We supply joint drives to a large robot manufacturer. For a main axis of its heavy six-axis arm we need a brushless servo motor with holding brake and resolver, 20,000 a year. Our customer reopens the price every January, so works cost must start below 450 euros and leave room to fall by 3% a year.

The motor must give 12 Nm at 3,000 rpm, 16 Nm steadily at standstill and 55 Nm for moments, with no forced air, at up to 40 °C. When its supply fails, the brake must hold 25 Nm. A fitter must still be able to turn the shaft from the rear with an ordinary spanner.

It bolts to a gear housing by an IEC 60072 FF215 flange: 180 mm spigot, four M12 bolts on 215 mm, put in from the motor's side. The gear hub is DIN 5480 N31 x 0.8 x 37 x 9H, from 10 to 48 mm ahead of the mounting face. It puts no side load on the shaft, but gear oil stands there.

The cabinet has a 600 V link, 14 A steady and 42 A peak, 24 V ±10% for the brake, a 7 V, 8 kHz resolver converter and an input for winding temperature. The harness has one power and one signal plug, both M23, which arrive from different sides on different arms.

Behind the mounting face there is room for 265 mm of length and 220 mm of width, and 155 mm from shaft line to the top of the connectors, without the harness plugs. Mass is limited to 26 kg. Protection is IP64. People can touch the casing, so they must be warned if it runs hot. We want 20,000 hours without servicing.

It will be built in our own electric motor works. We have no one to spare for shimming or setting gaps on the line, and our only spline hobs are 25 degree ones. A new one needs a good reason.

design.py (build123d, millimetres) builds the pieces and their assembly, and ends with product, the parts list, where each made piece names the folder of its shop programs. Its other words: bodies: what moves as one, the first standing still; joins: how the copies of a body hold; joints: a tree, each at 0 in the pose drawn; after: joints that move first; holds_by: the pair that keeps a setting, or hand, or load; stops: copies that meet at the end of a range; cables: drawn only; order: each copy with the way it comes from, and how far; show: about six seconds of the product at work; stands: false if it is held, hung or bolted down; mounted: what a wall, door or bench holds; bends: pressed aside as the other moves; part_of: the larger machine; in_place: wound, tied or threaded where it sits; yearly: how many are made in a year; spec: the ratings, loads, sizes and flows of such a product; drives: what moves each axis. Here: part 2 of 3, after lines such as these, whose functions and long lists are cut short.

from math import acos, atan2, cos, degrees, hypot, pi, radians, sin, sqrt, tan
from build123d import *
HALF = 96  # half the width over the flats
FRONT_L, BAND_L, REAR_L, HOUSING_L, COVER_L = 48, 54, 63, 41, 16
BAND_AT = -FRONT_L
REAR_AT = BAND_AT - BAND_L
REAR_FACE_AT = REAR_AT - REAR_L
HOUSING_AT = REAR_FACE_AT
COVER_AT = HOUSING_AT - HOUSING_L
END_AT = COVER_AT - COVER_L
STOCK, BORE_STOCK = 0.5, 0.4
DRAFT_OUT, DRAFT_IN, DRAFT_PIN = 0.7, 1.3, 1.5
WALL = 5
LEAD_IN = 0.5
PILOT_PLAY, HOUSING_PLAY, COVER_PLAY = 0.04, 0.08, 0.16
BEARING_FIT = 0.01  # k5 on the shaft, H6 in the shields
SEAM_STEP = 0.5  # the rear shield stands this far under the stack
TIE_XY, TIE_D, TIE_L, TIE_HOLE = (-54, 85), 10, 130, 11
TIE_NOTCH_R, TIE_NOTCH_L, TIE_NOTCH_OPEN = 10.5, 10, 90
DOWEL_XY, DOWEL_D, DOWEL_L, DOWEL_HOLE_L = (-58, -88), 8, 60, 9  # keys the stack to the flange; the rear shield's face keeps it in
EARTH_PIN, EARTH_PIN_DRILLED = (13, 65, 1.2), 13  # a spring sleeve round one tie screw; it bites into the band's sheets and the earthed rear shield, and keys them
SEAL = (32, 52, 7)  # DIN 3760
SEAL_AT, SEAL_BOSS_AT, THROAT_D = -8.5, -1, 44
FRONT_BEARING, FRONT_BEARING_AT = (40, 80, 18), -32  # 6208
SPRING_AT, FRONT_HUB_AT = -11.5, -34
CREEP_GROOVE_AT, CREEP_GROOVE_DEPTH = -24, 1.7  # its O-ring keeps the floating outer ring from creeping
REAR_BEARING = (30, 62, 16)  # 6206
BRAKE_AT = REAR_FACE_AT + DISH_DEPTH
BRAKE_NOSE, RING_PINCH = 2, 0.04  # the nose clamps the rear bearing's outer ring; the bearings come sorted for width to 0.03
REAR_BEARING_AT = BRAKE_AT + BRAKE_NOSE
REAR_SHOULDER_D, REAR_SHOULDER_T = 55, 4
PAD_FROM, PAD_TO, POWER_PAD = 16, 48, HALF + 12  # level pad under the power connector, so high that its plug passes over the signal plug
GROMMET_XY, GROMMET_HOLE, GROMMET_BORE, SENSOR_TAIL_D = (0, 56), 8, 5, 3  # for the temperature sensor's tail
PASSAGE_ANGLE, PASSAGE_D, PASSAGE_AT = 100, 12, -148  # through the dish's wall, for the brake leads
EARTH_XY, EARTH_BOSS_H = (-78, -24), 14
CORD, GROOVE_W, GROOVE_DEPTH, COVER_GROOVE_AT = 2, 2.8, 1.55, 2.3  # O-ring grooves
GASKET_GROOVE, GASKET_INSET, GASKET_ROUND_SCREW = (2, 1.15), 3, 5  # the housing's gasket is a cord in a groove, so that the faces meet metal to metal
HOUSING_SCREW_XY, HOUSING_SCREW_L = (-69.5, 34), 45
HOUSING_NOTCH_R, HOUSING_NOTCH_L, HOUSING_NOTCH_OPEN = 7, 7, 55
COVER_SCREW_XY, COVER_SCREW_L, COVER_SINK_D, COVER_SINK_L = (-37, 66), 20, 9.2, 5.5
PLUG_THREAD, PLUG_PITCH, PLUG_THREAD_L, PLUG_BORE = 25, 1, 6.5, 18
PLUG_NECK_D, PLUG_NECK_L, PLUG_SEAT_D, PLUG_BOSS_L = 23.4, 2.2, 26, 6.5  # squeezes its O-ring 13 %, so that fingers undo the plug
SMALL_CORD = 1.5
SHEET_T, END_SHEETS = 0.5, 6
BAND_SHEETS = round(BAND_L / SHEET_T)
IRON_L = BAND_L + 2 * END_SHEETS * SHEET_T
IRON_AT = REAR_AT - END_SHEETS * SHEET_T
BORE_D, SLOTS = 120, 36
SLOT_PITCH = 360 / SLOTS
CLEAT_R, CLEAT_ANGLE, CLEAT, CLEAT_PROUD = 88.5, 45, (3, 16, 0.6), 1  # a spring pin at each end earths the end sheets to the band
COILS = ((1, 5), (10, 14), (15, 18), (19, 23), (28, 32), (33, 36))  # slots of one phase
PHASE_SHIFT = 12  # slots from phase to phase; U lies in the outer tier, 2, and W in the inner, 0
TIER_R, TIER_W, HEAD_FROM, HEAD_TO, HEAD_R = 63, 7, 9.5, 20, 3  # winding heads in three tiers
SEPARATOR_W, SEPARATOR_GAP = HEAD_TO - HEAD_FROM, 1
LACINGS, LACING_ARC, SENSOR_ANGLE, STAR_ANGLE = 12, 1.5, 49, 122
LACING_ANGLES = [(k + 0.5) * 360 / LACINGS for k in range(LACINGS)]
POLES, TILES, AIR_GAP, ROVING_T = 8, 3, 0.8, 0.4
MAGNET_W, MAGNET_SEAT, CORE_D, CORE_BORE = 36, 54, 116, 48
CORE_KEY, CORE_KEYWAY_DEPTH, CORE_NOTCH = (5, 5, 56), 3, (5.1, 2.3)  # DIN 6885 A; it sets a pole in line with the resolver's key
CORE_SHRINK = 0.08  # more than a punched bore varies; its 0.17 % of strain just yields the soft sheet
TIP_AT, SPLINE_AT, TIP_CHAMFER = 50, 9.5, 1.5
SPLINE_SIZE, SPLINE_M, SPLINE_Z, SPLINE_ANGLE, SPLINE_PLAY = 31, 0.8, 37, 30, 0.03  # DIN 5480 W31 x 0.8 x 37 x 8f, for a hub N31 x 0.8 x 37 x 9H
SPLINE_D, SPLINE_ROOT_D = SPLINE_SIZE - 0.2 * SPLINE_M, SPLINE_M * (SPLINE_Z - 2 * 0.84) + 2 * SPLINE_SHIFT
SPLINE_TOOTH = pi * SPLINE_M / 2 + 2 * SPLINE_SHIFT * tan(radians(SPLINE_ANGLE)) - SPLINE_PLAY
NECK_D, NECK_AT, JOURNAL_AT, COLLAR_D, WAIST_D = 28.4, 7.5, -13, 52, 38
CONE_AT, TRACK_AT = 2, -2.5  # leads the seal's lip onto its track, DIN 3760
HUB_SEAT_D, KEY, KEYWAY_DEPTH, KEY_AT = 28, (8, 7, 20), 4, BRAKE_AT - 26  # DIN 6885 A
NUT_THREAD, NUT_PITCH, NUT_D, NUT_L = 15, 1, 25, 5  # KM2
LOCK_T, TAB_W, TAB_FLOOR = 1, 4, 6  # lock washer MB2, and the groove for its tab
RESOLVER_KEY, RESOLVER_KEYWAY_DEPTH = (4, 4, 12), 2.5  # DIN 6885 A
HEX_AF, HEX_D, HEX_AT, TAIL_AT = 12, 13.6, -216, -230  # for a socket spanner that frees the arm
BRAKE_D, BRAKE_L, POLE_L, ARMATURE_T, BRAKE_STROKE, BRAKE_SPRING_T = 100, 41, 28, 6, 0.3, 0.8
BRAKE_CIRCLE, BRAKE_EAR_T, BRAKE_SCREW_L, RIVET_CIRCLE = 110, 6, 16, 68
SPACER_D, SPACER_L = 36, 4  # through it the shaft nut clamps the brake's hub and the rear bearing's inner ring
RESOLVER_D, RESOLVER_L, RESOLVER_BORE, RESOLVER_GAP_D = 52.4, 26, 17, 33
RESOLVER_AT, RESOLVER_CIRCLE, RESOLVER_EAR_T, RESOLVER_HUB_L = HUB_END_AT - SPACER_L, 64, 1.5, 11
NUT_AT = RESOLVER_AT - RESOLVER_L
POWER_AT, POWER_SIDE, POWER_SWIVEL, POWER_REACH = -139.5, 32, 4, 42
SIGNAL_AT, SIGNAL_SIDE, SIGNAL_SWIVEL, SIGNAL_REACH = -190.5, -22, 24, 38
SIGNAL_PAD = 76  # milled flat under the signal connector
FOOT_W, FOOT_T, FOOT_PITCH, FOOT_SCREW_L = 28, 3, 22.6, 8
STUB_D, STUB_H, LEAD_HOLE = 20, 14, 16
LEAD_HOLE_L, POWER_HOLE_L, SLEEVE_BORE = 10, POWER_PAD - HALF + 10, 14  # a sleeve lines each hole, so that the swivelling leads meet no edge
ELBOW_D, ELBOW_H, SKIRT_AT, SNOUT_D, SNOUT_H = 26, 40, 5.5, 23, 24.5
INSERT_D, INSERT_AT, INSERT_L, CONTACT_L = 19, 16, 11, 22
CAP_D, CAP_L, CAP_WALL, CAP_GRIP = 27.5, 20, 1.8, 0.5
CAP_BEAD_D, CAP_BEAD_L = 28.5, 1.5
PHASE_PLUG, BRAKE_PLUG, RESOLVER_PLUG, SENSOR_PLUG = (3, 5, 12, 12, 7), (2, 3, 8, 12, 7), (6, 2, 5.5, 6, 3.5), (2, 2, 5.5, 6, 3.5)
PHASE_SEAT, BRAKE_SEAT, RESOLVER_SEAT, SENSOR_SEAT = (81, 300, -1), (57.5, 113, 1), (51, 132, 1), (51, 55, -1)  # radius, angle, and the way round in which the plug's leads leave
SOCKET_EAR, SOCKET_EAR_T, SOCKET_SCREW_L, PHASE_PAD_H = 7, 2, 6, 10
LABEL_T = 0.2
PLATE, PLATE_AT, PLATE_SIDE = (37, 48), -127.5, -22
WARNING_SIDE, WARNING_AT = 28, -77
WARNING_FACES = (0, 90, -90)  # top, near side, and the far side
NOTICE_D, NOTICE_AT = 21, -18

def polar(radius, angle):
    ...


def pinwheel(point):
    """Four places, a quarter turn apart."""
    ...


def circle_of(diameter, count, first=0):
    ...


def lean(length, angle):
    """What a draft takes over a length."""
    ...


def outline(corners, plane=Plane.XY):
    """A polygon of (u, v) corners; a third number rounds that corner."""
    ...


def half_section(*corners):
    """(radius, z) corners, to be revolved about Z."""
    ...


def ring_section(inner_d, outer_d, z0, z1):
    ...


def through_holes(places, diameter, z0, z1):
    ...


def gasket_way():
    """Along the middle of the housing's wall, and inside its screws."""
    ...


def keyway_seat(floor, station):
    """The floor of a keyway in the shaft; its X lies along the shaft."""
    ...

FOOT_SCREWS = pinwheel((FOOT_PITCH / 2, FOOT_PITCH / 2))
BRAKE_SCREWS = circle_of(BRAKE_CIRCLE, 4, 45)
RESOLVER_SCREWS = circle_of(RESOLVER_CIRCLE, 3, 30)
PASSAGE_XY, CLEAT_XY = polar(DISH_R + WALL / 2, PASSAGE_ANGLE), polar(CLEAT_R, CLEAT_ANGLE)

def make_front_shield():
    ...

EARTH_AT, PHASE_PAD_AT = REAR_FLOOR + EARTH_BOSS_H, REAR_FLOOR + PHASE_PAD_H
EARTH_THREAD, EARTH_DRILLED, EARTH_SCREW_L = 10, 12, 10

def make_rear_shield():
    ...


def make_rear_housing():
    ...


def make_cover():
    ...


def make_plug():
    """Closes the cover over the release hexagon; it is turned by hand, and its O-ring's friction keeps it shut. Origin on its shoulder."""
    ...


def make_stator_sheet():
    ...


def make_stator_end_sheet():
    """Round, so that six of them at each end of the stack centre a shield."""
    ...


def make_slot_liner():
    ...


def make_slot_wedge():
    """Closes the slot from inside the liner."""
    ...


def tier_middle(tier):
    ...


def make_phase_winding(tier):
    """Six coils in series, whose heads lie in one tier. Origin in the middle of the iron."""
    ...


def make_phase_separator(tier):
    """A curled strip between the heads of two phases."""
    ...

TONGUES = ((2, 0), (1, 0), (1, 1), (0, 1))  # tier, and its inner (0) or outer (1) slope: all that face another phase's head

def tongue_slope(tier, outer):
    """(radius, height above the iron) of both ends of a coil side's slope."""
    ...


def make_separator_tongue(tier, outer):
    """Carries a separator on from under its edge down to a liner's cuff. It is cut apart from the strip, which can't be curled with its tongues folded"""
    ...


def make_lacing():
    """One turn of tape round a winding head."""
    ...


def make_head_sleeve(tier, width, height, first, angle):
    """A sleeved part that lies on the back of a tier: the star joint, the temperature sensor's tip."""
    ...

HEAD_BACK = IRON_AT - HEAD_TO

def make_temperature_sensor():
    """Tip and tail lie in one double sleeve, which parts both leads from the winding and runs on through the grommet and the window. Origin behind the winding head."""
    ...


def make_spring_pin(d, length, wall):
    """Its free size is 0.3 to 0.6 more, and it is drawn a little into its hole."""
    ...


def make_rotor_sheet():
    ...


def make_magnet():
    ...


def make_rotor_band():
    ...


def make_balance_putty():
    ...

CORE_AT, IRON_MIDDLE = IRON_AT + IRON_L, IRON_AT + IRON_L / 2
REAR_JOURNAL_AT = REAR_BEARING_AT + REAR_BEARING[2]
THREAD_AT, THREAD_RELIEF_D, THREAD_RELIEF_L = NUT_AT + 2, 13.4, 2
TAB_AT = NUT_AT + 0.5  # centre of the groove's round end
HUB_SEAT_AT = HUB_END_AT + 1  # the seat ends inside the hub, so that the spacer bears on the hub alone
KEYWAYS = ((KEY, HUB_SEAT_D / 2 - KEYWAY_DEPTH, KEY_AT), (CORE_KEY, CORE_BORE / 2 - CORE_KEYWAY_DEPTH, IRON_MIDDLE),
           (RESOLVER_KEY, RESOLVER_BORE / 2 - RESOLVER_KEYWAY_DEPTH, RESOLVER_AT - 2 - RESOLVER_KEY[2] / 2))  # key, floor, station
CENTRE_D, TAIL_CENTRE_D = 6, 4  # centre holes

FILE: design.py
def shaft_profile(stock=0, topping=0):
    """(radius, station) from the tip to the tail; stock lies on the seats that are ground, topping on the spline's tips."""
    track, front, core = SEAL[0] / 2 + stock, (FRONT_BEARING[0] + BEARING_FIT) / 2 + stock, (CORE_BORE + CORE_SHRINK) / 2 + stock
    rear, hub, resolver = (REAR_BEARING[0] + BEARING_FIT) / 2 + stock, (HUB_SEAT_D - 0.02) / 2 + stock, (RESOLVER_BORE - 0.02) / 2 + stock
    spline, collar, c = SPLINE_D / 2, COLLAR_D / 2, LEAD_IN
    return [(spline - TIP_CHAMFER, TIP_AT), (spline + topping, TIP_AT - TIP_CHAMFER - topping), (spline + topping, SPLINE_AT + topping * (SPLINE_AT - NECK_AT) / (spline - NECK_D / 2)), (NECK_D / 2, NECK_AT), (NECK_D / 2, CONE_AT),
            (track, TRACK_AT), (track, JOURNAL_AT), (front - c, JOURNAL_AT), (front, JOURNAL_AT - c), (front, FRONT_BEARING_AT),
            (collar - c, FRONT_BEARING_AT), (collar, FRONT_BEARING_AT - c), (collar, CORE_AT), (core, CORE_AT), (core, IRON_AT - 1), (core - c, IRON_AT - 3), (WAIST_D / 2, IRON_AT - 3),
            (WAIST_D / 2, REAR_JOURNAL_AT + c), (WAIST_D / 2 - c, REAR_JOURNAL_AT), (rear, REAR_JOURNAL_AT), (rear, REAR_BEARING_AT + 4 * c), (rear - c, REAR_BEARING_AT + c), (hub, REAR_BEARING_AT + c),
            (hub, HUB_SEAT_AT + c), (hub - c, HUB_SEAT_AT), (resolver, HUB_SEAT_AT), (resolver, THREAD_AT + THREAD_RELIEF_L + c), (resolver - c, THREAD_AT + THREAD_RELIEF_L), (NUT_THREAD / 2, THREAD_AT + THREAD_RELIEF_L),
            (NUT_THREAD / 2, HEX_AT + 1.7), (HEX_D / 2, HEX_AT + 1), (HEX_D / 2, TAIL_AT + 1), (HEX_D / 2 - 1, TAIL_AT)]


def spline_gap():
    """One gap between two involute teeth, along X."""
    angle, pitch_r = radians(SPLINE_ANGLE), SPLINE_M * SPLINE_Z / 2
    at_pitch = (pi * SPLINE_M - SPLINE_TOOTH) / 2 / pitch_r

    def flank(r, side):
        here = acos(pitch_r * cos(angle) / r)
        return polar(r, side * degrees(at_pitch + tan(here) - here - tan(angle) + angle))

    radii = (SPLINE_ROOT_D / 2, pitch_r, SPLINE_D / 2 + 0.1)
    with BuildSketch() as gap:
        with BuildLine():
            for side in (1, -1):
                ThreePointArc(*[flank(r, side) for r in radii])
            for r in (radii[0], radii[-1]):
                Line(flank(r, 1), flank(r, -1))
        make_face()
    return gap.sketch


def make_shaft():
    """Origin in the plane of the flange."""
    with BuildPart() as shaft:
        revolve(half_section((0, TIP_AT - CENTRE_D / 2 / tan(radians(30))), (CENTRE_D / 2, TIP_AT), *shaft_profile(), (TAIL_CENTRE_D / 2, TAIL_AT), (0, TAIL_AT + TAIL_CENTRE_D / 2 / tan(radians(30)))), Axis.Z)
        revolve(ring_section(THREAD_RELIEF_D, NUT_THREAD + 1, THREAD_AT, THREAD_AT + THREAD_RELIEF_L), Axis.Z, mode=Mode.SUBTRACT)
        with BuildSketch(Plane.XY.offset(TIP_AT)):
            with PolarLocations(0, SPLINE_Z):
                add(spline_gap())
        extrude(amount=NECK_AT - TIP_AT, mode=Mode.SUBTRACT)
        for (width, height, length), floor, station in KEYWAYS:
            with BuildSketch(keyway_seat(floor, station)):
                SlotOverall(length, width)
            extrude(amount=height, mode=Mode.SUBTRACT)
        with BuildSketch(keyway_seat(TAB_FLOOR, HEX_AT)):
            SlotCenterToCenter(2 * (TAB_AT - HEX_AT), TAB_W)
        extrude(amount=TAB_W, mode=Mode.SUBTRACT)
        with BuildSketch(Plane.XY.offset(TAIL_AT)):
            Circle(NUT_THREAD / 2)
            RegularPolygon(HEX_AF / 2, 6, major_radius=False, mode=Mode.SUBTRACT)
        extrude(amount=HEX_AT - TAIL_AT, mode=Mode.SUBTRACT)
    return shaft.part


SPACER_BORE, SPACER_CHAMFER = RESOLVER_BORE + 0.1, 0.3


def make_hub_spacer():
    with BuildPart() as spacer:
        revolve(ring_section(SPACER_BORE, SPACER_D, 0, SPACER_L), Axis.Z)
        chamfer(spacer.edges().filter_by(GeomType.CIRCLE), SPACER_CHAMFER)
    return spacer.part


# ======================================================================== Bearings, seals and fasteners
def bearing_rings(bore, outside, width):
    """Inner ring with its balls, and outer ring with its shields, standing on z = 0."""
    pitch_r, depth = (bore + outside) / 4, (outside - bore) / 2
    ball_r, inner_r, outer_r = 0.3 * depth, bore / 2 + 0.32 * depth, outside / 2 - 0.28 * depth
    with BuildSketch(Plane.XZ) as race:
        with Locations((pitch_r, width / 2)):
            Circle(ball_r + 0.02)
    with BuildSketch(Plane.XZ) as track:
        with Locations((pitch_r, width / 2)):
            Circle(ball_r - 0.1)
    with BuildPart() as inner:
        revolve(half_section((bore / 2, 0, 1), (inner_r, 0), (inner_r, width), (bore / 2, width, 1)), Axis.Z)
        revolve(track.sketch, Axis.Z, mode=Mode.SUBTRACT)
        with Locations((0, 0, width / 2)), PolarLocations(pitch_r, 9, 20):
            Sphere(ball_r)
    with BuildPart() as outer:
        revolve(half_section((outer_r, 0), (outside / 2, 0, 1), (outside / 2, width, 1), (outer_r, width)), Axis.Z)
        revolve(race.sketch, Axis.Z, mode=Mode.SUBTRACT)
        for z in (0.6, width - 1.1):
            revolve(ring_section(2 * inner_r + 0.4, 2 * outer_r + 1, z, z + 0.5), Axis.Z)
    return inner.part, outer.part


def wave_ring(inner_d, outer_d, thickness, low, high, waves):
    """A flat ring that waves between two heights, with a crest on X."""
    middle, swing, steps = (low + high) / 2, (high - low - thickness) / 2, 12
    sections = []
    for k in range(steps + 1):
        z = middle + swing * cos(2 * pi * k / steps)
        sections.append(Rot(0, 0, 360 / waves * k / steps) * ring_section(inner_d, outer_d, z - thickness / 2, z + thickness / 2))
    with BuildPart() as wave:
        loft(sections)
    with BuildPart() as ring:
        with PolarLocations(0, waves):
            add(wave.part)
    return ring.part


def make_wave_spring():
    """Preloads both bearings with 220 N; its crests are drawn 0.15 into the shoulder and the ring."""
    return wave_ring(70, 79, 0.8, -0.15, SPRING_AT - FRONT_BEARING_AT - FRONT_BEARING[2] + 0.15, 4)


def make_shaft_seal():
    """Its lip faces the gear oil, and is drawn 0.3 into the shaft."""
    r, outer, width = SEAL[0] / 2, SEAL[1] / 2 + 0.12, SEAL[2]
    with BuildPart() as seal:
        revolve(half_section((r + 0.6, 0), (outer - 0.6, 0), (outer, 1), (outer, width), (outer - 2, width), (outer - 2, 1.8), (r + 2.2, 1.8), (r + 2.6, 5.8), (r + 0.8, 5.8), (r - 0.3, 4.4), (r + 0.8, 2.4)), Axis.Z)
    return seal.part


def make_o_ring(bore, cord):
    with BuildPart() as ring:
        Torus((bore + cord) / 2, cord / 2)
    return ring.part


def make_housing_gasket():
    with BuildPart() as gasket:
        way = gasket_way()
        with BuildSketch(Plane(way @ 0, z_dir=way % 0)):
            Circle(SMALL_CORD / 2)
        sweep(path=way)
    return gasket.part


def make_grommet():
    """Origin on the brake's side of the wall."""
    r, lip = GROMMET_HOLE / 2, GROMMET_HOLE / 2 + 1.5
    with BuildPart() as grommet:
        revolve(half_section((GROMMET_BORE / 2, -1.2), (lip, -1.2, 0.8), (lip, 0), (r, 0), (r, WALL), (lip, WALL), (lip, WALL + 1.2, 0.8), (GROMMET_BORE / 2, WALL + 1.2)), Axis.Z)
    return grommet.part


def make_cap_screw(d, length):
    """ISO 4762."""
    head_d, key = {4: (7, 3), 5: (8.5, 4), 6: (10, 5), 10: (16, 8)}[d]
    with BuildPart() as screw:
        revolve(half_section((0, -length), (d / 2 - 0.5, -length), (d / 2, -length + 0.5), (d / 2, 0), (head_d / 2, 0), (head_d / 2, 0.9 * d), (head_d / 2 - 0.1 * d, d), (0, d)), Axis.Z)
        with BuildSketch(Plane.XY.offset(d)):
            RegularPolygon(key / 2, 6, major_radius=False)
        extrude(amount=-0.55 * d, mode=Mode.SUBTRACT)
    return screw.part


def make_pan_screw(length):
    """ISO 7045 M3."""
    with BuildPart() as screw:
        revolve(half_section((0, -length), (1.15, -length), (1.5, 0.35 - length), (1.5, 0), (2.8, 0), (2.8, 2.4, 1.3), (0, 2.4)), Axis.Z)
        with BuildSketch(Plane.XY.offset(2.4)):
            Rectangle(2.8, 0.7)
            Rectangle(0.7, 2.8)
        extrude(amount=-1.4, mode=Mode.SUBTRACT)
    return screw.part


def make_dowel():
    with BuildPart() as dowel:
        Cylinder(DOWEL_D / 2, DOWEL_L, align=(Align.CENTER, Align.CENTER, Align.MIN))
        chamfer(dowel.edges().filter_by(GeomType.CIRCLE), 0.8)
    return dowel.part


def make_key(width, height, length):
    with BuildPart() as key:
        with BuildSketch():
            SlotOverall(length, width)
        extrude(amount=height)
    return key.part


def make_shaft_nut():
    with BuildPart() as nut:
        revolve(half_section((NUT_THREAD / 2, 0), (NUT_D / 2, 0), (NUT_D / 2, NUT_L - 1.2), (NUT_D / 2 - 2, NUT_L), (NUT_THREAD / 2, NUT_L)), Axis.Z)
        with PolarLocations(NUT_D / 2, 4):
            Box(4, 4, 2 * NUT_L, mode=Mode.SUBTRACT)
    return nut.part


def make_lock_washer():
    """DIN 5406 MB2, with one tooth bent back into a slot of the nut."""
    root_r, tooth_w, teeth = NUT_D / 2 - 2, TAB_W - 0.2, 11
    with BuildPart() as washer:
        with BuildSketch():
            Circle(root_r)
            with PolarLocations(root_r + 1.25, teeth - 1, 360 / teeth - 90, 360 - 360 / teeth):
                Rectangle(4.5, tooth_w)
            Circle(NUT_THREAD / 2 + 0.05, mode=Mode.SUBTRACT)
            with Locations((0, TAB_FLOOR + 1.1)):
                Rectangle(tooth_w, 2)
            with Locations((0, -root_r - 0.1)):
                Rectangle(tooth_w, 2 * LOCK_T)
        extrude(amount=-LOCK_T)
        with BuildSketch():
            with Locations((0, -root_r - 0.1 - LOCK_T / 2)):
                Rectangle(tooth_w, LOCK_T)
        extrude(amount=-4)
    return washer.part


LUG_T, LUG_L, EARTH_WASHER_T = 0.8, 13, 0.5


def make_earth_washer():
    """DIN 137 A5, pressed flat."""
    with BuildPart() as washer:
        revolve(ring_section(5.3, 10, 0, EARTH_WASHER_T), Axis.Z)
    return washer.part


def make_earth_lug():
    """DIN 46234 5-2.5."""
    with BuildPart() as lug:
        with BuildSketch():
            Circle(5)
            with Locations((LUG_L / 2, 0)):
                Rectangle(LUG_L, 3)
            Circle(2.65, mode=Mode.SUBTRACT)
        extrude(amount=LUG_T)
        with BuildSketch(Plane.YZ.offset(LUG_L - 5)):
            with Locations((0, 2.2)):
                Circle(2.1)
        extrude(amount=5)
    return lug.part


# ======================================================================== Brake and resolver
BRAKE_NECK_D, COIL_IN, COIL_OUT, BOBBIN_T, BRAKE_LEADS_AT, BRAKE_LEADS_ANGLE = 42, 62, 88, 0.8, -18, 170
BRAKE_MAGNET, POLE_BACK_T, BYPASS = (76, 96, 3), 4, 0.4  # the coil turns the magnet's flux aside, across the bypass gap
POLE_BACK_AT = -BRAKE_EAR_T - BRAKE_MAGNET[2]
ARMATURE_BACK_AT = -POLE_L - ARMATURE_T
HUB_FLANGE_AT = ARMATURE_BACK_AT - BRAKE_STROKE - BRAKE_SPRING_T
RIVET_D, RIVET_HEAD_D, RIVET_HEAD_T = 5, 8, 1.5
ARMATURE_RIVETS, HUB_RIVETS = circle_of(RIVET_CIRCLE, 3), circle_of(RIVET_CIRCLE, 3, 60)


def make_brake_body():
    """Flange and inner pole. Origin on the mounting face; the nose clamps the bearing's outer ring."""
    nose_r, nose, bore_r = (REAR_BEARING[1] - PILOT_PLAY) / 2, BRAKE_NOSE + RING_PINCH, BRAKE_NECK_D / 2 + 1
    with BuildPart() as body:
        revolve(half_section((bore_r, 0), (REAR_SHOULDER_D / 2, 0), (REAR_SHOULDER_D / 2, nose), (nose_r - LEAD_IN, nose), (nose_r, nose - LEAD_IN), (nose_r, 0), (BRAKE_D / 2, 0),
                             (BRAKE_D / 2, -BRAKE_EAR_T), (COIL_IN / 2, -BRAKE_EAR_T), (COIL_IN / 2, -POLE_L), (bore_r + 2, -POLE_L), (bore_r, -POLE_L + 2)), Axis.Z)
        with BuildSketch():
            with PolarLocations(BRAKE_CIRCLE / 2 - 2, 4, 45):
                RectangleRounded(16, 16, 4)
            with Locations(BRAKE_SCREWS):
                Circle(5.5 / 2, mode=Mode.SUBTRACT)
        extrude(amount=-BRAKE_EAR_T)
    return body.part


def make_brake_magnet():
    """Magnetised along the shaft, and all that joins the two poles: its flux closes through the armature."""
    with BuildPart() as magnet:
        revolve(ring_section(*BRAKE_MAGNET[:2], POLE_BACK_AT, -BRAKE_EAR_T), Axis.Z)
    return magnet.part


def make_brake_outer_pole():
    back_r, floor = COIL_IN / 2 + BYPASS, POLE_BACK_AT - POLE_BACK_T
    with BuildPart() as pole:
        revolve(half_section((back_r, POLE_BACK_AT), (BRAKE_D / 2, POLE_BACK_AT), (BRAKE_D / 2, -POLE_L), (COIL_OUT / 2, -POLE_L), (COIL_OUT / 2, floor), (back_r, floor)), Axis.Z)
        with BuildSketch(Plane((*polar(BRAKE_D / 2, BRAKE_LEADS_ANGLE), BRAKE_LEADS_AT), z_dir=(*polar(1, BRAKE_LEADS_ANGLE), 0))):
            Circle(3)
        extrude(amount=(COIL_OUT - BRAKE_D) / 2 - 1, mode=Mode.SUBTRACT)
    return pole.part


def coil_section(inset, outer_d):
    return ring_section(COIL_IN + 2 * inset, outer_d, 1 - POLE_L + inset, POLE_BACK_AT - POLE_BACK_T - inset)


def make_brake_bobbin():
    with BuildPart() as bobbin:
        revolve(coil_section(0, COIL_OUT), Axis.Z)
        revolve(coil_section(BOBBIN_T, COIL_OUT + 1), Axis.Z, mode=Mode.SUBTRACT)
    return bobbin.part


def make_brake_coil():
    with BuildPart() as coil:
        revolve(coil_section(BOBBIN_T, COIL_OUT - 2 * BOBBIN_T), Axis.Z)
    return coil.part


def rivets(places, face, way):
    """Shanks through the brake's spring, and the heads that hold it on a face."""
    under = face + way * BRAKE_SPRING_T
    return through_holes(places, RIVET_D, face, under) + through_holes(places, RIVET_HEAD_D, under, under + way * RIVET_HEAD_T)


def make_brake_armature():
    with BuildPart() as armature:
        revolve(ring_section(BRAKE_NECK_D + 0.1, BRAKE_D - 2, ARMATURE_BACK_AT, -POLE_L), Axis.Z)
        add(rivets(ARMATURE_RIVETS, ARMATURE_BACK_AT, -1))
        add(through_holes(HUB_RIVETS, RIVET_HEAD_D + 1, ARMATURE_BACK_AT, ARMATURE_BACK_AT + RIVET_HEAD_T + 0.5), mode=Mode.SUBTRACT)
    return armature.part


def make_brake_spring():
    """Flat when free, and riveted to armature and hub in turn: it carries the torque without play, and the closed brake bends it by the stroke."""
    with BuildPart() as spring:
        add(wave_ring(RIVET_CIRCLE - 14, RIVET_CIRCLE + 14, BRAKE_SPRING_T, HUB_FLANGE_AT, ARMATURE_BACK_AT, len(ARMATURE_RIVETS)))
        add(through_holes(ARMATURE_RIVETS + HUB_RIVETS, RIVET_D, -BRAKE_L, 0), mode=Mode.SUBTRACT)
    return spring.part


def make_brake_hub():
    """Its neck reaches through the poles to the bearing's inner ring; the open armature rests on its shoulder."""
    r, neck_r, rest = HUB_SEAT_D / 2, BRAKE_NECK_D / 2, ARMATURE_BACK_AT - BRAKE_STROKE
    with BuildPart() as hub:
        revolve(half_section((r, BRAKE_NOSE - LEAD_IN), (r + LEAD_IN, BRAKE_NOSE), (WAIST_D / 2, BRAKE_NOSE), (neck_r, 0), (neck_r, rest), (neck_r + 4, rest), (neck_r + 4, HUB_FLANGE_AT),
                             (RIVET_CIRCLE / 2 + 8, HUB_FLANGE_AT), (RIVET_CIRCLE / 2 + 8, -BRAKE_L), (r, -BRAKE_L)), Axis.Z)
        add(rivets(HUB_RIVETS, HUB_FLANGE_AT, 1))
        add(through_holes(ARMATURE_RIVETS, RIVET_HEAD_D + 1, -BRAKE_L, HUB_FLANGE_AT), mode=Mode.SUBTRACT)
        with Locations((0, r, 0)):
            Box(KEY[0] + 0.02, 2 * 3.3, 3 * BRAKE_L, mode=Mode.SUBTRACT)
    return hub.part


def make_resolver_stator():
    """Size 21, with slotted ears that trim the commutation angle by 6 degrees each way; the two keys leave it under 2 off. Origin at its front end."""
    r, gap_r, ears = (RESOLVER_D - 0.03) / 2, RESOLVER_GAP_D / 2, COVER_AT - RESOLVER_AT
    with BuildPart() as stator:
        revolve(half_section((gap_r + 2, 0), (r - LEAD_IN, 0), (r, -LEAD_IN), (r, -RESOLVER_L), (gap_r, -RESOLVER_L), (gap_r, -18), (gap_r + 2, -18), (gap_r + 2, -11), (gap_r, -11), (gap_r, -4), (gap_r + 2, -4)), Axis.Z)
        with BuildSketch(Plane.XY.offset(ears)):
            with PolarLocations(RESOLVER_CIRCLE / 2 - 1.5, 3, 30):
                RectangleRounded(14, 18, 3)
            with PolarLocations(RESOLVER_CIRCLE / 2, 3, 30):
                SlotOverall(11, 4.4, rotation=90, mode=Mode.SUBTRACT)
        extrude(amount=-RESOLVER_EAR_T)
    return stator.part


def make_resolver_rotor():
    """Wound poles in front, rotary transformer behind; its keyway lies at its electrical zero."""
    r, gap_r, sleeve = RESOLVER_BORE / 2, RESOLVER_GAP_D / 2 - 0.3, RESOLVER_BORE / 2 + 3
    with BuildPart() as rotor:
        revolve(half_section((r, 0), (sleeve, 0), (sleeve, -1), (gap_r - 1.5, -1, 2), (gap_r - 1.5, -4), (gap_r, -4), (gap_r, -11), (gap_r - 1.5, -11), (gap_r - 1.5, -14, 2), (sleeve, -14), (sleeve, -18),
                             (gap_r, -18), (gap_r, -20), (gap_r - 1.5, -20), (gap_r - 1.5, -23), (gap_r, -23), (gap_r, -25), (sleeve, -25), (sleeve, -RESOLVER_L), (r, -RESOLVER_L)), Axis.Z)
        with Locations((0, r, 0)):
            Box(RESOLVER_KEY[0] + 0.02, 2 * 1.8, 2 * (RESOLVER_KEY[2] + 3), mode=Mode.SUBTRACT)
    return rotor.part


# ======================================================================== Connectors and labels
FOOT_GROOVE = (17.6, 21.6, 1.15)
POWER_PINS = circle_of(10.4, 6)  # across and up from the snout's axis
SIGNAL_PINS = circle_of(12, 9, 10) + circle_of(4.6, 3, 90)
POWER_PIN_D, SIGNAL_PIN_D, SIGNAL_CONTACTS = 2, 1, 8


def make_connector_foot():
    with BuildPart() as foot:
        with BuildSketch():
            RectangleRounded(FOOT_W, FOOT_W, 2.6)
            with Locations(FOOT_SCREWS):
                Circle(1.6, mode=Mode.SUBTRACT)
        extrude(amount=FOOT_T)
        r = STUB_D / 2
        revolve(half_section((0, FOOT_T), (r + 1, FOOT_T), (r + 1, SKIRT_AT), (r, SKIRT_AT), (r, STUB_H - LEAD_IN), (r - LEAD_IN, STUB_H), (0, STUB_H)), Axis.Z)
        revolve(ring_section(0, LEAD_HOLE, 0, STUB_H), Axis.Z, mode=Mode.SUBTRACT)
        revolve(ring_section(FOOT_GROOVE[0], FOOT_GROOVE[1], 0, FOOT_GROOVE[2]), Axis.Z, mode=Mode.SUBTRACT)
    return foot.part


def snout_plane(at):
    return Plane.YZ.offset(at).shift_origin((at, 0, SNOUT_H))


def make_elbow(reach):
    """The swivel housing, with its snout along X; the snout's end takes an M23 x 1 plug."""
    r = ELBOW_D / 2
    with BuildPart() as elbow:
        revolve(half_section((0, SKIRT_AT), (r, SKIRT_AT), (r, ELBOW_H, 1), (0, ELBOW_H)), Axis.Z)
        with BuildSketch(snout_plane(0)):
            Circle(SNOUT_D / 2)
        extrude(amount=reach)
        chamfer(elbow.edges().filter_by(GeomType.CIRCLE).sort_by(Axis.X)[-1], LEAD_IN)
        with Locations((r - 1, 0, SNOUT_H + SNOUT_D / 2)):
            Box(reach + CAP_WALL - CAP_L - r, 2, 1.6, align=(Align.MIN, Align.CENTER, Align.CENTER))
        revolve(ring_section(0, STUB_D + 0.04, 0, ELBOW_H - 3), Axis.Z, mode=Mode.SUBTRACT)
        with BuildSketch(snout_plane(0)):
            Circle(INSERT_D / 2 - 1)
        extrude(amount=INSERT_AT, mode=Mode.SUBTRACT)
        with BuildSketch(snout_plane(INSERT_AT)):
            Circle(INSERT_D / 2)
            with Locations((0, INSERT_D / 2)):
                Rectangle(2.4, 1.6)
        extrude(amount=reach, mode=Mode.SUBTRACT)
    return elbow.part


def make_insert(pins, pin_d):
    """Carries the contacts; its rib keys it in the snout."""
    with BuildPart() as insert:
        with BuildSketch():
            Circle(INSERT_D / 2)
            with Locations((0, INSERT_D / 2)):
                Rectangle(2.4, 1.6)
            with Locations(pins):
                Circle(pin_d / 2 + 0.4, mode=Mode.SUBTRACT)
        extrude(amount=INSERT_L)
    return insert.part


def make_contact(pin_d):
    r = pin_d / 2
    with BuildPart() as contact:
        revolve(half_section((0, -1), (r + 0.4, -1), (r + 0.4, INSERT_L), (r, INSERT_L), (r, CONTACT_L - 1, r - 0.1), (0, CONTACT_L - 1)), Axis.Z)
    return contact.part


def make_connector_cap():
    """Origin on the inside of its end. A short land at the bottom grips the M23 thread."""
    r, grip, mouth = CAP_D / 2, (SNOUT_D - CAP_GRIP) / 2, CAP_L - CAP_WALL
    with BuildPart() as cap:
        revolve(half_section((0, -CAP_WALL), (r - lean(CAP_L, 0.6), -CAP_WALL, 1.3), (r, mouth - CAP_BEAD_L - 0.5), (CAP_BEAD_D / 2 - 0.03, mouth - CAP_BEAD_L), (CAP_BEAD_D / 2, mouth),
                             (grip + 0.9, mouth), (grip + 0.6, mouth - 1), (grip + 0.3, 6), (grip, 5), (grip, 0, 0.5), (0, 0)), Axis.Z)
    return cap.part


def make_lead_sleeve(hole_l):
    """Lines the casting's hole and the connector's stub. Drawn 0.1 into its hole."""
    with BuildPart() as sleeve:
        revolve(ring_section(SLEEVE_BORE, LEAD_HOLE + 0.2, 0, hole_l + STUB_H), Axis.Z)
    return sleeve.part


def plug_nose(poles, pitch, length, play=0):
    """One corner is cut off, so that a plug goes in one way only."""
    x, y = poles * pitch / 2 - 0.3 + play, length / 2 - 0.8 + play
    return outline([(-x, -y), (x, -y), (x, y - 1), (x - 1, y), (-x, y)])


def make_socket(poles, pitch, length, height, _):
    """Stands on z = 0, with its ear toward Y; its leads come from the other side."""
    with BuildPart() as socket:
        with BuildSketch():
            RectangleRounded(poles * pitch + 1, length, 0.5)
        extrude(amount=height)
        with BuildSketch():
            with Locations((0, (length + SOCKET_EAR) / 2 - 0.5)):
                RectangleRounded(SOCKET_EAR - 1, SOCKET_EAR + 1, 1)
            with Locations((0, (length + SOCKET_EAR) / 2)):
                Circle(1.6, mode=Mode.SUBTRACT)
        extrude(amount=SOCKET_EAR_T)
        extrude(Pos(0, 0, height) * plug_nose(poles, pitch, length, 0.03), height / 2, dir=(0, 0, -1), mode=Mode.SUBTRACT)
    return socket.part


def make_inner_plug(poles, pitch, length, height, head):
    """As it sits in its socket; its leads leave over the ear."""
    with BuildPart() as plug:
        with BuildSketch(Plane.XY.offset(height)):
            RectangleRounded(poles * pitch + 1, length, 0.5)
        extrude(amount=head)
        extrude(Pos(0, 0, height) * plug_nose(poles, pitch, length), height / 2 - 0.2, dir=(0, 0, -1))
    return plug.part


WARNING_CORNERS = [(*point, 1.5) for point in circle_of(2 * WARNING_SIDE / sqrt(3), 3)]
PLATE_CORNERS = [(u * PLATE[0] / 2, v * PLATE[1] / 2, 2) for u, v in pinwheel((1, 1))]


def make_label(corners):
    with BuildPart() as label:
        extrude(outline(corners), LABEL_T, dir=(0, 0, 1))
    return label.part


def make_rating_plate():
    return make_label(PLATE_CORNERS)


def make_heat_warning():
    """Hot surface, ISO 7010-W017, upright along X: a bar and three waves are cut through the film, and the casing's black paint shows in them."""
    with BuildPart() as label:
        with BuildSketch():
            add(outline(WARNING_CORNERS))
            with Locations((-4.5, 0)):
                Rectangle(1.6, 14, mode=Mode.SUBTRACT)
            for side in (-4, 0, 4):
                wave = [(k / 2 - 2, side + 0.8 * sin(pi * k / 6)) for k in range(13)]
                add(outline([(u, v - 0.7) for u, v in wave] + [(u, v + 0.7) for u, v in wave[::-1]]), mode=Mode.SUBTRACT)
        extrude(amount=LABEL_T)
    return label.part


def make_notice():
    with BuildPart() as notice:
        with BuildSketch():
            Circle(NOTICE_D / 2)
        extrude(amount=LABEL_T)
    return notice.part


# ======================================================================== Places
MOTOR = Pos(0, 0, HALF) * Location(Plane.YZ)
FLIP = Rot(0, 180, 0)  # about Y: a screw's head then points to the rear
POWER_FOOT = Pos(POWER_AT, POWER_SIDE, HALF + POWER_PAD)
SIGNAL_FOOT = Pos(SIGNAL_AT, SIGNAL_SIDE, HALF + SIGNAL_PAD)
POWER_ELBOW = POWER_FOOT * Rot(0, 0, POWER_SWIVEL - 90)
SIGNAL_ELBOW = SIGNAL_FOOT * Rot(0, 0, SIGNAL_SWIVEL - 90)
LUG_TURN = 100


def at(station, place=(0, 0), turn=0):
    """On the shaft's line, or beside it at place."""
    return MOTOR * Pos(*place, station) * Rot(0, 0, turn)


def in_snout(elbow, depth):
    return elbow * Location(snout_plane(depth))


def in_keyway(keyway):
    _, floor, station = keyway
    return MOTOR * Location(keyway_seat(floor, station))


def slots_of(tier):
    return [(slot + (2 - tier) * PHASE_SHIFT) % SLOTS for coil in COILS for slot in coil]


def tongue_places(tier, outer):
    """On that slope of every coil side of the phase: the front ones, then the rear ones."""
    (r0, h0), (r1, h1) = tongue_slope(tier, outer)
    way = 1 if outer else -1
    slope = Location(Plane((r0, 0, h0), x_dir=(r1 - r0, 0, h1 - h0), z_dir=(way * (h1 - h0), 0, way * (r0 - r1))))
    return [at(face, turn=slot * SLOT_PITCH) * Rot(flip, 0, 0) * slope for face, flip in ((CORE_AT, 0), (IRON_AT, 180)) for slot in slots_of(tier)]


def socket_place(seat, station, facing):
    """facing is 1 toward the front, -1 toward the rear."""
    radius, angle, way = seat
    return MOTOR * Location(Plane((*polar(radius, angle), station), x_dir=(*polar(way * facing, angle), 0), z_dir=(0, 0, facing)))


PHASE_SOCKET, BRAKE_SOCKET = socket_place(PHASE_SEAT, REAR_AT + PHASE_PAD_AT, 1), socket_place(BRAKE_SEAT, BRAKE_AT, -1)
RESOLVER_SOCKET, SENSOR_SOCKET = socket_place(RESOLVER_SEAT, COVER_AT, -1), socket_place(SENSOR_SEAT, COVER_AT, -1)
SOCKETS = ((PHASE_SOCKET, PHASE_PLUG), (BRAKE_SOCKET, BRAKE_PLUG), (RESOLVER_SOCKET, RESOLVER_PLUG), (SENSOR_SOCKET, SENSOR_PLUG))
EARTH_LUG = at(REAR_AT + EARTH_AT, EARTH_XY, LUG_TURN)


# ======================================================================== Leads
PHASE_LEAD, STAR_LEAD, BRAKE_LEAD, SIGNAL_LEAD = 2.6, 2.4, 2, 1.1
PHASE_LOOP_R, EARTH_LOOP_R, BRAKE_LOOP_R = 84, 87, 84  # wide of the dish, so that each lead has slack for the swivel, and the earth lead the most
SIGNAL_LEVEL, SIGNAL_PITCH, SIGNAL_RISE = 54, 1.4, 7  # the signal leads lie one under the other: height of the first in the window, their spacing, and their climb from there to under the sleeve
SENSOR_IN_WINDOW, RESOLVER_IN_WINDOW = -2, -9  # the side at which each group enters the window
LINE_ENDS, TO_PLUG, TO_SOCKET = (202, 156, 172), 270, (-30, -10, 10, 30, 48)  # angles: where U, V and W leave their heads, and corners of the ways round the dish
PHASE_COLOURS, BRAKE_COLOURS = ("black", "brown", "grey"), ("red", "blue")
SENSOR_COLOURS, RESOLVER_COLOURS = ("yellow", "white"), ("red", "black", "yellow", "blue", "white", "brown")


def spot(x, y, station):
    return at(station, (x, y)).position


def round_shaft(radius, station, *angles):
    return [spot(*polar(radius, angle), station) for angle in angles]


def on_tier(tier, angle, lift=0):
    return spot(*polar(tier_middle(tier), angle), HEAD_BACK - lift)


def to_contact(elbow, pin, below):
    """The last corners of a lead: from below the foot, up the elbow and into its contact."""
    across, up = pin
    return [(elbow * Pos(*point)).position for point in ((-up, across, -below), (-up, across, SNOUT_H + up), (INSERT_AT - 1, across, SNOUT_H + up))]


def from_pole(place, plug, pole, straight):
    """The first corners of a lead: out of the plug if straight is positive, else out of the socket."""
    poles, pitch, length, height, head = plug
    face, level = (length / 2, height + head / 2) if straight > 0 else (-length / 2, height / 3)
    return [(place * Pos((pole - (poles - 1) / 2) * pitch, face + along, level)).position for along in (0, straight)]


def lead(d, colour, corners, ends_on="frame"):
    """A lead through these corners, each rounded to a little over three diameters; its last bend lies on the body ends_on."""
    ways = [(b - a).normalized() for a, b in zip(corners, corners[1:])]
    through = [(corners[0], ways[0])]
    for corner, before, after in zip(corners[1:], ways, ways[1:]):
        reach = 3.3 * d * tan(radians(before.get_angle(after)) / 2)
        through += [(corner - before * reach, before), (corner + after * reach, after)]
    through.append((corners[-1], ways[-1]))
    bodies = ["frame"] * (len(through) - 3) + [ends_on] * 3
    return {"d": d, "finish": colour + " plastic", "through": [[body, [round(v, 2) for v in point], [round(v, 3) for v in way]] for body, (point, way) in zip(bodies, through)]}


def phase_leads():
    """Socket to receptacle, a third of the way round the dish; plug to winding, long enough to plug it with the stator held 80 off; winding to star joint."""
    leads = []
    for k, (colour, tier, line_end) in enumerate(zip(PHASE_COLOURS, (2, 1, 0), LINE_ENDS)):
        station = POWER_AT + 6 - 4 * k
        leads.append(lead(PHASE_LEAD, colour, [*from_pole(PHASE_SOCKET, PHASE_PLUG, k, -9), *round_shaft(PHASE_LOOP_R, station, *TO_SOCKET),
                                               *to_contact(POWER_ELBOW, POWER_PINS[k], POWER_HOLE_L + 6)], "power elbow"))
        radius = PHASE_SEAT[0] + PHASE_PLUG[1] * (1 - k)
        leads.append(lead(PHASE_LEAD, colour, [*from_pole(PHASE_SOCKET, PHASE_PLUG, k, 8), *round_shaft(radius, HEAD_BACK - 8, *range(TO_PLUG, line_end + 15, -20), line_end + 4), on_tier(tier, line_end)]))
        leads.append(lead(STAR_LEAD, "white", [on_tier(tier, STAR_ANGLE - 15), on_tier(tier, STAR_ANGLE - 12, 2.5), *round_shaft(tier_middle(2) + STAR_LEAD * (tier - 1), HEAD_BACK - 2.5, STAR_ANGLE - 4, STAR_ANGLE)]))
    return leads


def earth_lead():
    up = to_contact(POWER_ELBOW, POWER_PINS[3], POWER_HOLE_L + 9)
    barrel = [(EARTH_LUG * Pos(LUG_L + along, 0, 2.2)).position for along in (0, 8)]
    return lead(PHASE_LEAD, "green", [*barrel, *round_shaft(EARTH_LOOP_R, POWER_AT - 8, *range(165, 80, -15)), *up], "power elbow")

def brake_leads():
    """Socket to receptacle through the passage; plug to coil."""
    leads = []
    for k, colour in enumerate(BRAKE_COLOURS):
        station, side = BRAKE_AT - 2.5 - 3 * k, 1 - 2 * k
        leads.append(lead(BRAKE_LEAD, colour, [*from_pole(BRAKE_SOCKET, BRAKE_PLUG, k, 1.5 * side - 10.5), *round_shaft(BRAKE_LOOP_R, station, PASSAGE_ANGLE + 1), *to_contact(POWER_ELBOW, POWER_PINS[5 - k], POWER_HOLE_L + 7)], "power elbow"))
        radius, angle = BRAKE_SEAT[0] + 2 + 1.5 * side, BRAKE_LEADS_ANGLE + 1.5 * side
        leads.append(lead(BRAKE_LEAD, colour, [*from_pole(BRAKE_SOCKET, BRAKE_PLUG, k, 12), *round_shaft(radius, BRAKE_AT + BRAKE_LEADS_AT, 150, angle), *round_shaft(COIL_OUT / 2 - BOBBIN_T, BRAKE_AT + BRAKE_LEADS_AT, angle)]))
    return leads


def signal_leads():
    """Sockets to receptacle through the window, with slack for the swivel but too short to reach the turning brake; plugs to the sensor's tail and to the resolver."""
    x, y = GROMMET_XY
    poles = [(SENSOR_SOCKET, SENSOR_PLUG, pole, SENSOR_COLOURS[pole], SENSOR_IN_WINDOW) for pole in (1, 0)] + [(RESOLVER_SOCKET, RESOLVER_PLUG, pole, colour, RESOLVER_IN_WINDOW) for pole, colour in enumerate(RESOLVER_COLOURS)]
    pins = sorted(SIGNAL_PINS[:SIGNAL_CONTACTS], key=lambda pin: -to_contact(SIGNAL_ELBOW, pin, 0)[0].Y)
    leads = []
    for k, ((place, plug, pole, colour, in_window), pin) in enumerate(zip(poles, pins)):
        level, start = SIGNAL_LEVEL - k * SIGNAL_PITCH, from_pole(place, plug, pole, -6)
        leads.append(lead(SIGNAL_LEAD, colour, [*start, spot(in_window, level, start[0].X), *to_contact(SIGNAL_ELBOW, pin, SIGNAL_PAD - level - SIGNAL_RISE)], "signal elbow"))
    for k, colour in enumerate(SENSOR_COLOURS):
        start, inside = from_pole(SENSOR_SOCKET, SENSOR_PLUG, k, 7 - 2 * k), 1.2 * k - 0.6
        leads.append(lead(SIGNAL_LEAD, colour, [*start, *round_shaft(62 - 2 * k, start[0].X, 45 + 2 * k, 66), spot(x, y - inside, start[0].X), spot(x, y - inside, COVER_AT)]))
    for k, colour in enumerate(RESOLVER_COLOURS):
        start, radius, angle = from_pole(RESOLVER_SOCKET, RESOLVER_PLUG, k, 10), RESOLVER_SEAT[0] + 6 - 2 * k, 195 - 3 * k
        leads.append(lead(SIGNAL_LEAD, colour, [*start, *round_shaft(radius, start[0].X, 165, angle), *(spot(*polar(RESOLVER_D / 2 - 4, angle), station) for station in (start[0].X, NUT_AT))]))
    return leads


if __name__ == "__main__":
    sheet, end_sheet, rotor_sheet = make_stator_sheet(), make_stator_end_sheet(), make_rotor_sheet()
    liner, wedge, lacing, magnet, putty = make_slot_liner(), make_slot_wedge(), make_lacing(), make_magnet(), make_balance_putty()
    inner_separator, outer_separator = make_phase_separator(0), make_phase_separator(1)
    front_inner, front_outer = bearing_rings(*FRONT_BEARING)
    rear_inner, rear_outer = bearing_rings(*REAR_BEARING)
    tie_screw, housing_screw, cover_screw = make_cap_screw(TIE_D, TIE_L), make_cap_screw(6, HOUSING_SCREW_L), make_cap_screw(5, COVER_SCREW_L)
    brake_screw, resolver_screw, foot_screw = make_cap_screw(5, BRAKE_SCREW_L), make_cap_screw(4, 10), make_pan_screw(FOOT_SCREW_L)
    foot, foot_ring, cap, warning = make_connector_foot(), make_o_ring(18, SMALL_CORD), make_connector_cap(), make_heat_warning()
    power_contact, signal_contact = make_contact(POWER_PIN_D), make_contact(SIGNAL_PIN_D)
    u_tongue, inner_v_tongue, outer_v_tongue, w_tongue = (make_separator_tongue(*kind) for kind in TONGUES)
    cleat_pin, ear_screw = make_spring_pin(*CLEAT), make_pan_screw(SOCKET_SCREW_L)
    head_ends = (at(CORE_AT), at(IRON_AT) * FLIP)
    rear_top = HALF - SEAM_STEP - lean(REAR_AT + STOCK - PLATE_AT, DRAFT_OUT)
    assembly = Compound(children=[
        at(0) * make_front_shield(),  # Front shield-1
        at(REAR_AT) * make_rear_shield(),  # Rear shield-1
        at(HOUSING_AT) * make_rear_housing(),  # Rear housing-1
        at(COVER_AT) * make_cover(),  # Cover-1
        at(END_AT) * make_plug(),  # Plug-1
        at(0) * make_shaft(),  # Shaft-1
        *[at(BAND_AT - (k + 1) * SHEET_T) * sheet for k in range(BAND_SHEETS)],  # Stator sheet
        *[at(face - (k + 1) * SHEET_T) * end_sheet for face in (CORE_AT, REAR_AT) for k in range(END_SHEETS)],  # Stator end sheet
        at(BAND_AT + DOWEL_HOLE_L - 1 - DOWEL_L, DOWEL_XY) * make_dowel(),  # Dowel-1
        at(BAND_AT - SHEET_T - EARTH_PIN[1], TIE_XY) * make_spring_pin(*EARTH_PIN),  # Earth pin-1
        *[end * Pos(0, 0, CLEAT_PROUD - CLEAT[1]) * cleat_pin for end in (at(CORE_AT, CLEAT_XY), at(IRON_AT, CLEAT_XY) * FLIP)],  # Cleat pin
        *[at(IRON_MIDDLE, turn=k * SLOT_PITCH) * liner for k in range(SLOTS)],  # Slot liner
        *[at(IRON_MIDDLE, turn=k * SLOT_PITCH) * wedge for k in range(SLOTS)],  # Slot wedge
        at(IRON_MIDDLE) * make_phase_winding(2),  # Winding U-1
        at(IRON_MIDDLE, turn=PHASE_SHIFT * SLOT_PITCH) * make_phase_winding(1),  # Winding V-1
        at(IRON_MIDDLE, turn=2 * PHASE_SHIFT * SLOT_PITCH) * make_phase_winding(0),  # Winding W-1
        *[end * Pos(0, 0, HEAD_TO - SEPARATOR_W) * outer_separator for end in head_ends],  # Outer phase separator
        *[end * Pos(0, 0, HEAD_TO - SEPARATOR_W) * inner_separator for end in head_ends],  # Inner phase separator
        *[place * u_tongue for place in tongue_places(*TONGUES[0])],  # U separator tongue
        *[place * inner_v_tongue for place in tongue_places(*TONGUES[1])],  # Inner V separator tongue
        *[place * outer_v_tongue for place in tongue_places(*TONGUES[2])],  # Outer V separator tongue
        *[place * w_tongue for place in tongue_places(*TONGUES[3])],  # W separator tongue
        *[at(IRON_MIDDLE + side * (IRON_L + HEAD_FROM + HEAD_TO) / 2, turn=angle - LACING_ARC / 2) * lacing for side in (1, -1) for angle in LACING_ANGLES],  # Lacing
        at(HEAD_BACK) * make_temperature_sensor(),  # Temperature sensor-1
        at(HEAD_BACK) * make_head_sleeve(2, 7.4, 5, STAR_ANGLE, 11),  # Star joint-1
        in_keyway(KEYWAYS[1]) * make_key(*CORE_KEY),  # Core key-1
        *[at(CORE_AT - (k + 1) * SHEET_T) * rotor_sheet for k in range(round(IRON_L / SHEET_T))],  # Rotor sheet
        *[at(CORE_AT - (row + 1) * IRON_L / TILES, turn=360 * k / POLES) * magnet for row in range(TILES) for k in range(POLES)],  # Magnet
        at(IRON_AT) * make_rotor_band(),  # Rotor band-1
        *[end * Pos(*polar(MAGNET_SEAT - 4, 180 / POLES)) * putty for end in head_ends],  # Balance putty
        at(FRONT_BEARING_AT) * front_inner,  # Front bearing inner ring-1
        at(FRONT_BEARING_AT) * front_outer,  # Front bearing outer ring-1
        at(REAR_BEARING_AT) * rear_inner,  # Rear bearing inner ring-1
        at(REAR_BEARING_AT) * rear_outer,  # Rear bearing outer ring-1
        at(FRONT_BEARING_AT + FRONT_BEARING[2]) * make_wave_spring(),  # Wave spring-1
        at(CREEP_GROOVE_AT + GROOVE_W / 2) * make_o_ring(FRONT_BEARING[1], CORD),  # Bearing O-ring-1
        at(SEAL_AT) * make_shaft_seal(),  # Shaft seal-1
        *[at(REAR_FACE_AT + TIE_NOTCH_L, place) * FLIP * tie_screw for place in pinwheel(TIE_XY)],  # Tie screw
        at(BRAKE_AT, GROMMET_XY) * make_grommet(),  # Grommet-1
        EARTH_LUG * make_earth_lug(),  # Earth lug-1
        at(REAR_AT + EARTH_AT + LUG_T, EARTH_XY) * make_earth_washer(),  # Earth washer-1
        at(REAR_AT + EARTH_AT + LUG_T + EARTH_WASHER_T, EARTH_XY) * make_cap_screw(5, EARTH_SCREW_L),  # Earth screw-1
        in_keyway(KEYWAYS[0]) * make_key(*KEY),  # Key-1
        at(BRAKE_AT) * make_brake_body(),  # Brake body-1
        at(BRAKE_AT) * make_brake_magnet(),  # Brake magnet-1
        at(BRAKE_AT) * make_brake_outer_pole(),  # Brake outer pole-1
        at(BRAKE_AT) * make_brake_bobbin(),  # Brake bobbin-1
        at(BRAKE_AT) * make_brake_coil(),  # Brake coil-1
        at(BRAKE_AT) * make_brake_armature(),  # Brake armature-1
        at(BRAKE_AT) * make_brake_spring(),  # Brake spring-1
        at(BRAKE_AT) * make_brake_hub(),  # Brake hub-1
        *[at(BRAKE_AT - BRAKE_EAR_T, place) * FLIP * brake_screw for place in BRAKE_SCREWS],  # Brake screw
        at(RESOLVER_AT) * make_hub_spacer(),  # Hub spacer-1
        in_keyway(KEYWAYS[2]) * make_key(*RESOLVER_KEY),  # Resolver key-1
        at(RESOLVER_AT) * make_resolver_stator(),  # Resolver stator-1
        at(RESOLVER_AT) * make_resolver_rotor(),  # Resolver rotor-1
        at(NUT_AT) * make_lock_washer(),  # Lock washer-1
        at(NUT_AT - LOCK_T - NUT_L) * make_shaft_nut(),  # Shaft nut-1
        *[at(COVER_AT - RESOLVER_EAR_T, place) * FLIP * resolver_screw for place in RESOLVER_SCREWS],  # Resolver screw
        at(HOUSING_AT + GASKET_GROOVE[1] / 2) * make_housing_gasket(),  # Housing gasket-1
        at(COVER_AT - COVER_GROOVE_AT - GROOVE_W / 2) * make_o_ring(134, CORD),  # Cover O-ring-1
        at(END_AT + PLUG_NECK_L / 2) * make_o_ring(23, SMALL_CORD),  # Plug O-ring-1
        *[at(COVER_AT + HOUSING_NOTCH_L, place) * FLIP * housing_screw for place in pinwheel(HOUSING_SCREW_XY)],  # Housing screw
        *[at(END_AT + COVER_SINK_L, place) * FLIP * cover_screw for place in pinwheel(COVER_SCREW_XY)],  # Cover screw
        PHASE_SOCKET * make_socket(*PHASE_PLUG),  # Phase socket-1
        PHASE_SOCKET * make_inner_plug(*PHASE_PLUG),  # Phase plug-1
        BRAKE_SOCKET * make_socket(*BRAKE_PLUG),  # Brake socket-1
        BRAKE_SOCKET * make_inner_plug(*BRAKE_PLUG),  # Brake plug-1
        RESOLVER_SOCKET * make_socket(*RESOLVER_PLUG),  # Resolver socket-1
        RESOLVER_SOCKET * make_inner_plug(*RESOLVER_PLUG),  # Resolver plug-1
        SENSOR_SOCKET * make_socket(*SENSOR_PLUG),  # Sensor socket-1
        SENSOR_SOCKET * make_inner_plug(*SENSOR_PLUG),  # Sensor plug-1
        *[place * Pos(0, (plug[2] + SOCKET_EAR) / 2, SOCKET_EAR_T) * ear_screw for place, plug in SOCKETS],  # Socket screw
        POWER_FOOT * Pos(0, 0, -POWER_HOLE_L) * make_lead_sleeve(POWER_HOLE_L),  # Power lead sleeve-1
        SIGNAL_FOOT * Pos(0, 0, -LEAD_HOLE_L) * make_lead_sleeve(LEAD_HOLE_L),  # Signal lead sleeve-1
        POWER_FOOT * foot,  # Power foot-1
        SIGNAL_FOOT * foot,  # Signal foot-1
        *[place * Pos(0, 0, FOOT_GROOVE[2] / 2) * foot_ring for place in (POWER_FOOT, SIGNAL_FOOT)],  # Foot O-ring
        *[place * Pos(*hole, FOOT_T) * foot_screw for place in (POWER_FOOT, SIGNAL_FOOT) for hole in FOOT_SCREWS],  # Foot screw
        POWER_ELBOW * make_elbow(POWER_REACH),  # Power elbow-1
        SIGNAL_ELBOW * make_elbow(SIGNAL_REACH),  # Signal elbow-1
        in_snout(POWER_ELBOW, INSERT_AT) * make_insert(POWER_PINS, POWER_PIN_D),  # Power insert-1
        in_snout(SIGNAL_ELBOW, INSERT_AT) * make_insert(SIGNAL_PINS, SIGNAL_PIN_D),  # Signal insert-1
        *[in_snout(POWER_ELBOW, INSERT_AT) * Pos(*pin) * power_contact for pin in POWER_PINS],  # Power contact
        *[in_snout(SIGNAL_ELBOW, INSERT_AT) * Pos(*pin) * signal_contact for pin in SIGNAL_PINS[:SIGNAL_CONTACTS]],  # Signal contact
        *[in_snout(elbow, reach) * FLIP * cap for elbow, reach in ((POWER_ELBOW, POWER_REACH), (SIGNAL_ELBOW, SIGNAL_REACH))],  # Connector cap
        Pos(PLATE_AT, PLATE_SIDE, HALF + rear_top) * Rot(0, -DRAFT_OUT, 0) * make_rating_plate(),  # Rating plate-1
        *[Pos(WARNING_AT, 0, HALF) * Rot(turn, 0, 0) * Pos(0, 0, HALF) * warning for turn in WARNING_FACES],  # Heat warning
        Pos(NOTICE_AT, 0, 2 * HALF - lean(STOCK - NOTICE_AT, DRAFT_OUT)) * Rot(0, -DRAFT_OUT, 0) * make_notice(),  # Notice-1
    ])


def copies(name, count, first=1):
    return [f"{name}-{k}" for k in range(first, first + count)]


def step(names, way, travel):
    return {"put": names if isinstance(names, list) else [names], "from": way, "travel": travel}


def made(folder, material, finish, **more):
    return {"folder": folder, "material": material, "finish": finish, **more}


def bought(name, material, finish, grams, **more):
    return {"bought": name, "material": material, "finish": finish, "grams": grams, **more}


def phase_under(angle):
    """The outer or the inner phase, whichever has a head there."""
    return "Winding U-1" if any(go < angle / SLOT_PITCH < back for go, back in COILS) else "Winding W-1"


def wedges(tier):
    return [f"Slot wedge-{slot + 1}" for slot in slots_of(tier)]


def tongue_steps(kind):
    """Each is slid in under the heads: an inner one from the bore, an outer one from outside."""
    tier, outer = TONGUES[kind]
    places = [(end, slot * SLOT_PITCH) for end in (1, -1) for slot in slots_of(tier)]
    return [{"put": [name], "path": [[0, *(round(v, 2) for v in polar(15 if outer else -3, angle))], [end * HEAD_TO, 0, 0]]} for name, (end, angle) in zip(TONGUE_COPIES[kind], places)]


FRONT, REAR, UP = [1, 0, 0], [-1, 0, 0], [0, 0, 1]
BLACK = "#222428 paint"
STACK = copies("Stator end sheet", END_SHEETS) + copies("Stator sheet", BAND_SHEETS) + copies("Stator end sheet", END_SHEETS, END_SHEETS + 1)
CORE = copies("Rotor sheet", round(IRON_L / SHEET_T))
MAGNETS = copies("Magnet", POLES * TILES)
PHASES = ["Winding U-1", "Winding V-1", "Winding W-1"]
PHASE_OF_TIER = PHASES[::-1]
TONGUE_COPIES = [copies(f"{name} separator tongue", 4 * len(COILS)) for name in ("U", "Inner V", "Outer V", "W")]
CLEATED = round((CLEAT[1] - CLEAT_PROUD) / SHEET_T) - 2  # sheets that a cleat pin grips
BRAKE_PARTS = ["Brake body-1", "Brake magnet-1", "Brake outer pole-1", "Brake bobbin-1", "Brake coil-1", "Brake armature-1", "Brake spring-1", "Brake hub-1"]
POWER_PARTS = ["Power elbow-1", "Power insert-1", *copies("Power contact", len(POWER_PINS))]
SIGNAL_PARTS = ["Signal elbow-1", "Signal insert-1", *copies("Signal contact", SIGNAL_CONTACTS)]
WINDING = "enamelled copper winding wire 1.12 mm class F, two in hand, six coils of 20 turns, 400 V 12 A"
BRAKE = "permanent-magnet holding brake 32 Nm, 24 V 22.5 W, with varistor"
RESOLVER = "frameless resolver size 21, 7 V 8 kHz"
POWER_PLUG = "M23 swivel angle receptacle, flange 28, 6 contacts, 630 V 28 A"
SIGNAL_PLUG = "M23 swivel angle receptacle, flange 28, 12 positions, 160 V 7 A"
PHASE_PAIR = "keyed latching connector pair, 3 poles, 630 V 25 A, 50 A for 10 s"
BRAKE_PAIR = "keyed latching connector pair, 2 poles, pitch 3, 250 V 5 A"
RESOLVER_PAIR = "keyed latching connector pair, 6 poles, pitch 2, 100 V 2 A"
SENSOR_PAIR = "keyed latching connector pair, 2 poles, pitch 2, 100 V 2 A"
SNOUTS = [[round(v, 4) for v in (*polar(1, swivel - 90), 0)] for swivel in (POWER_SWIVEL, SIGNAL_SWIVEL)]

product = {
    "name": "Robot axis servo motor with holding brake and resolver",
    "yearly": 20000,
    "part_of": "six-axis industrial robot",
    "stands": False,  # its flange is bolted to the robot's gear housing
    "mounted": ["Front shield-1"],
    "pieces": {
        "Front shield": made("front_shield", "aluminium A380", BLACK),
        "Rear shield": made("rear_shield", "aluminium A380", BLACK),
        "Rear housing": made("rear_housing", "aluminium A380", BLACK),
        "Cover": made("cover", "aluminium A380", BLACK, threads=[{"male": False, "d": PLUG_THREAD, "pitch": PLUG_PITCH, "from": [0, 0, PLUG_NECK_L - COVER_L], "to": [0, 0, PLUG_BOSS_L - COVER_L]}]),
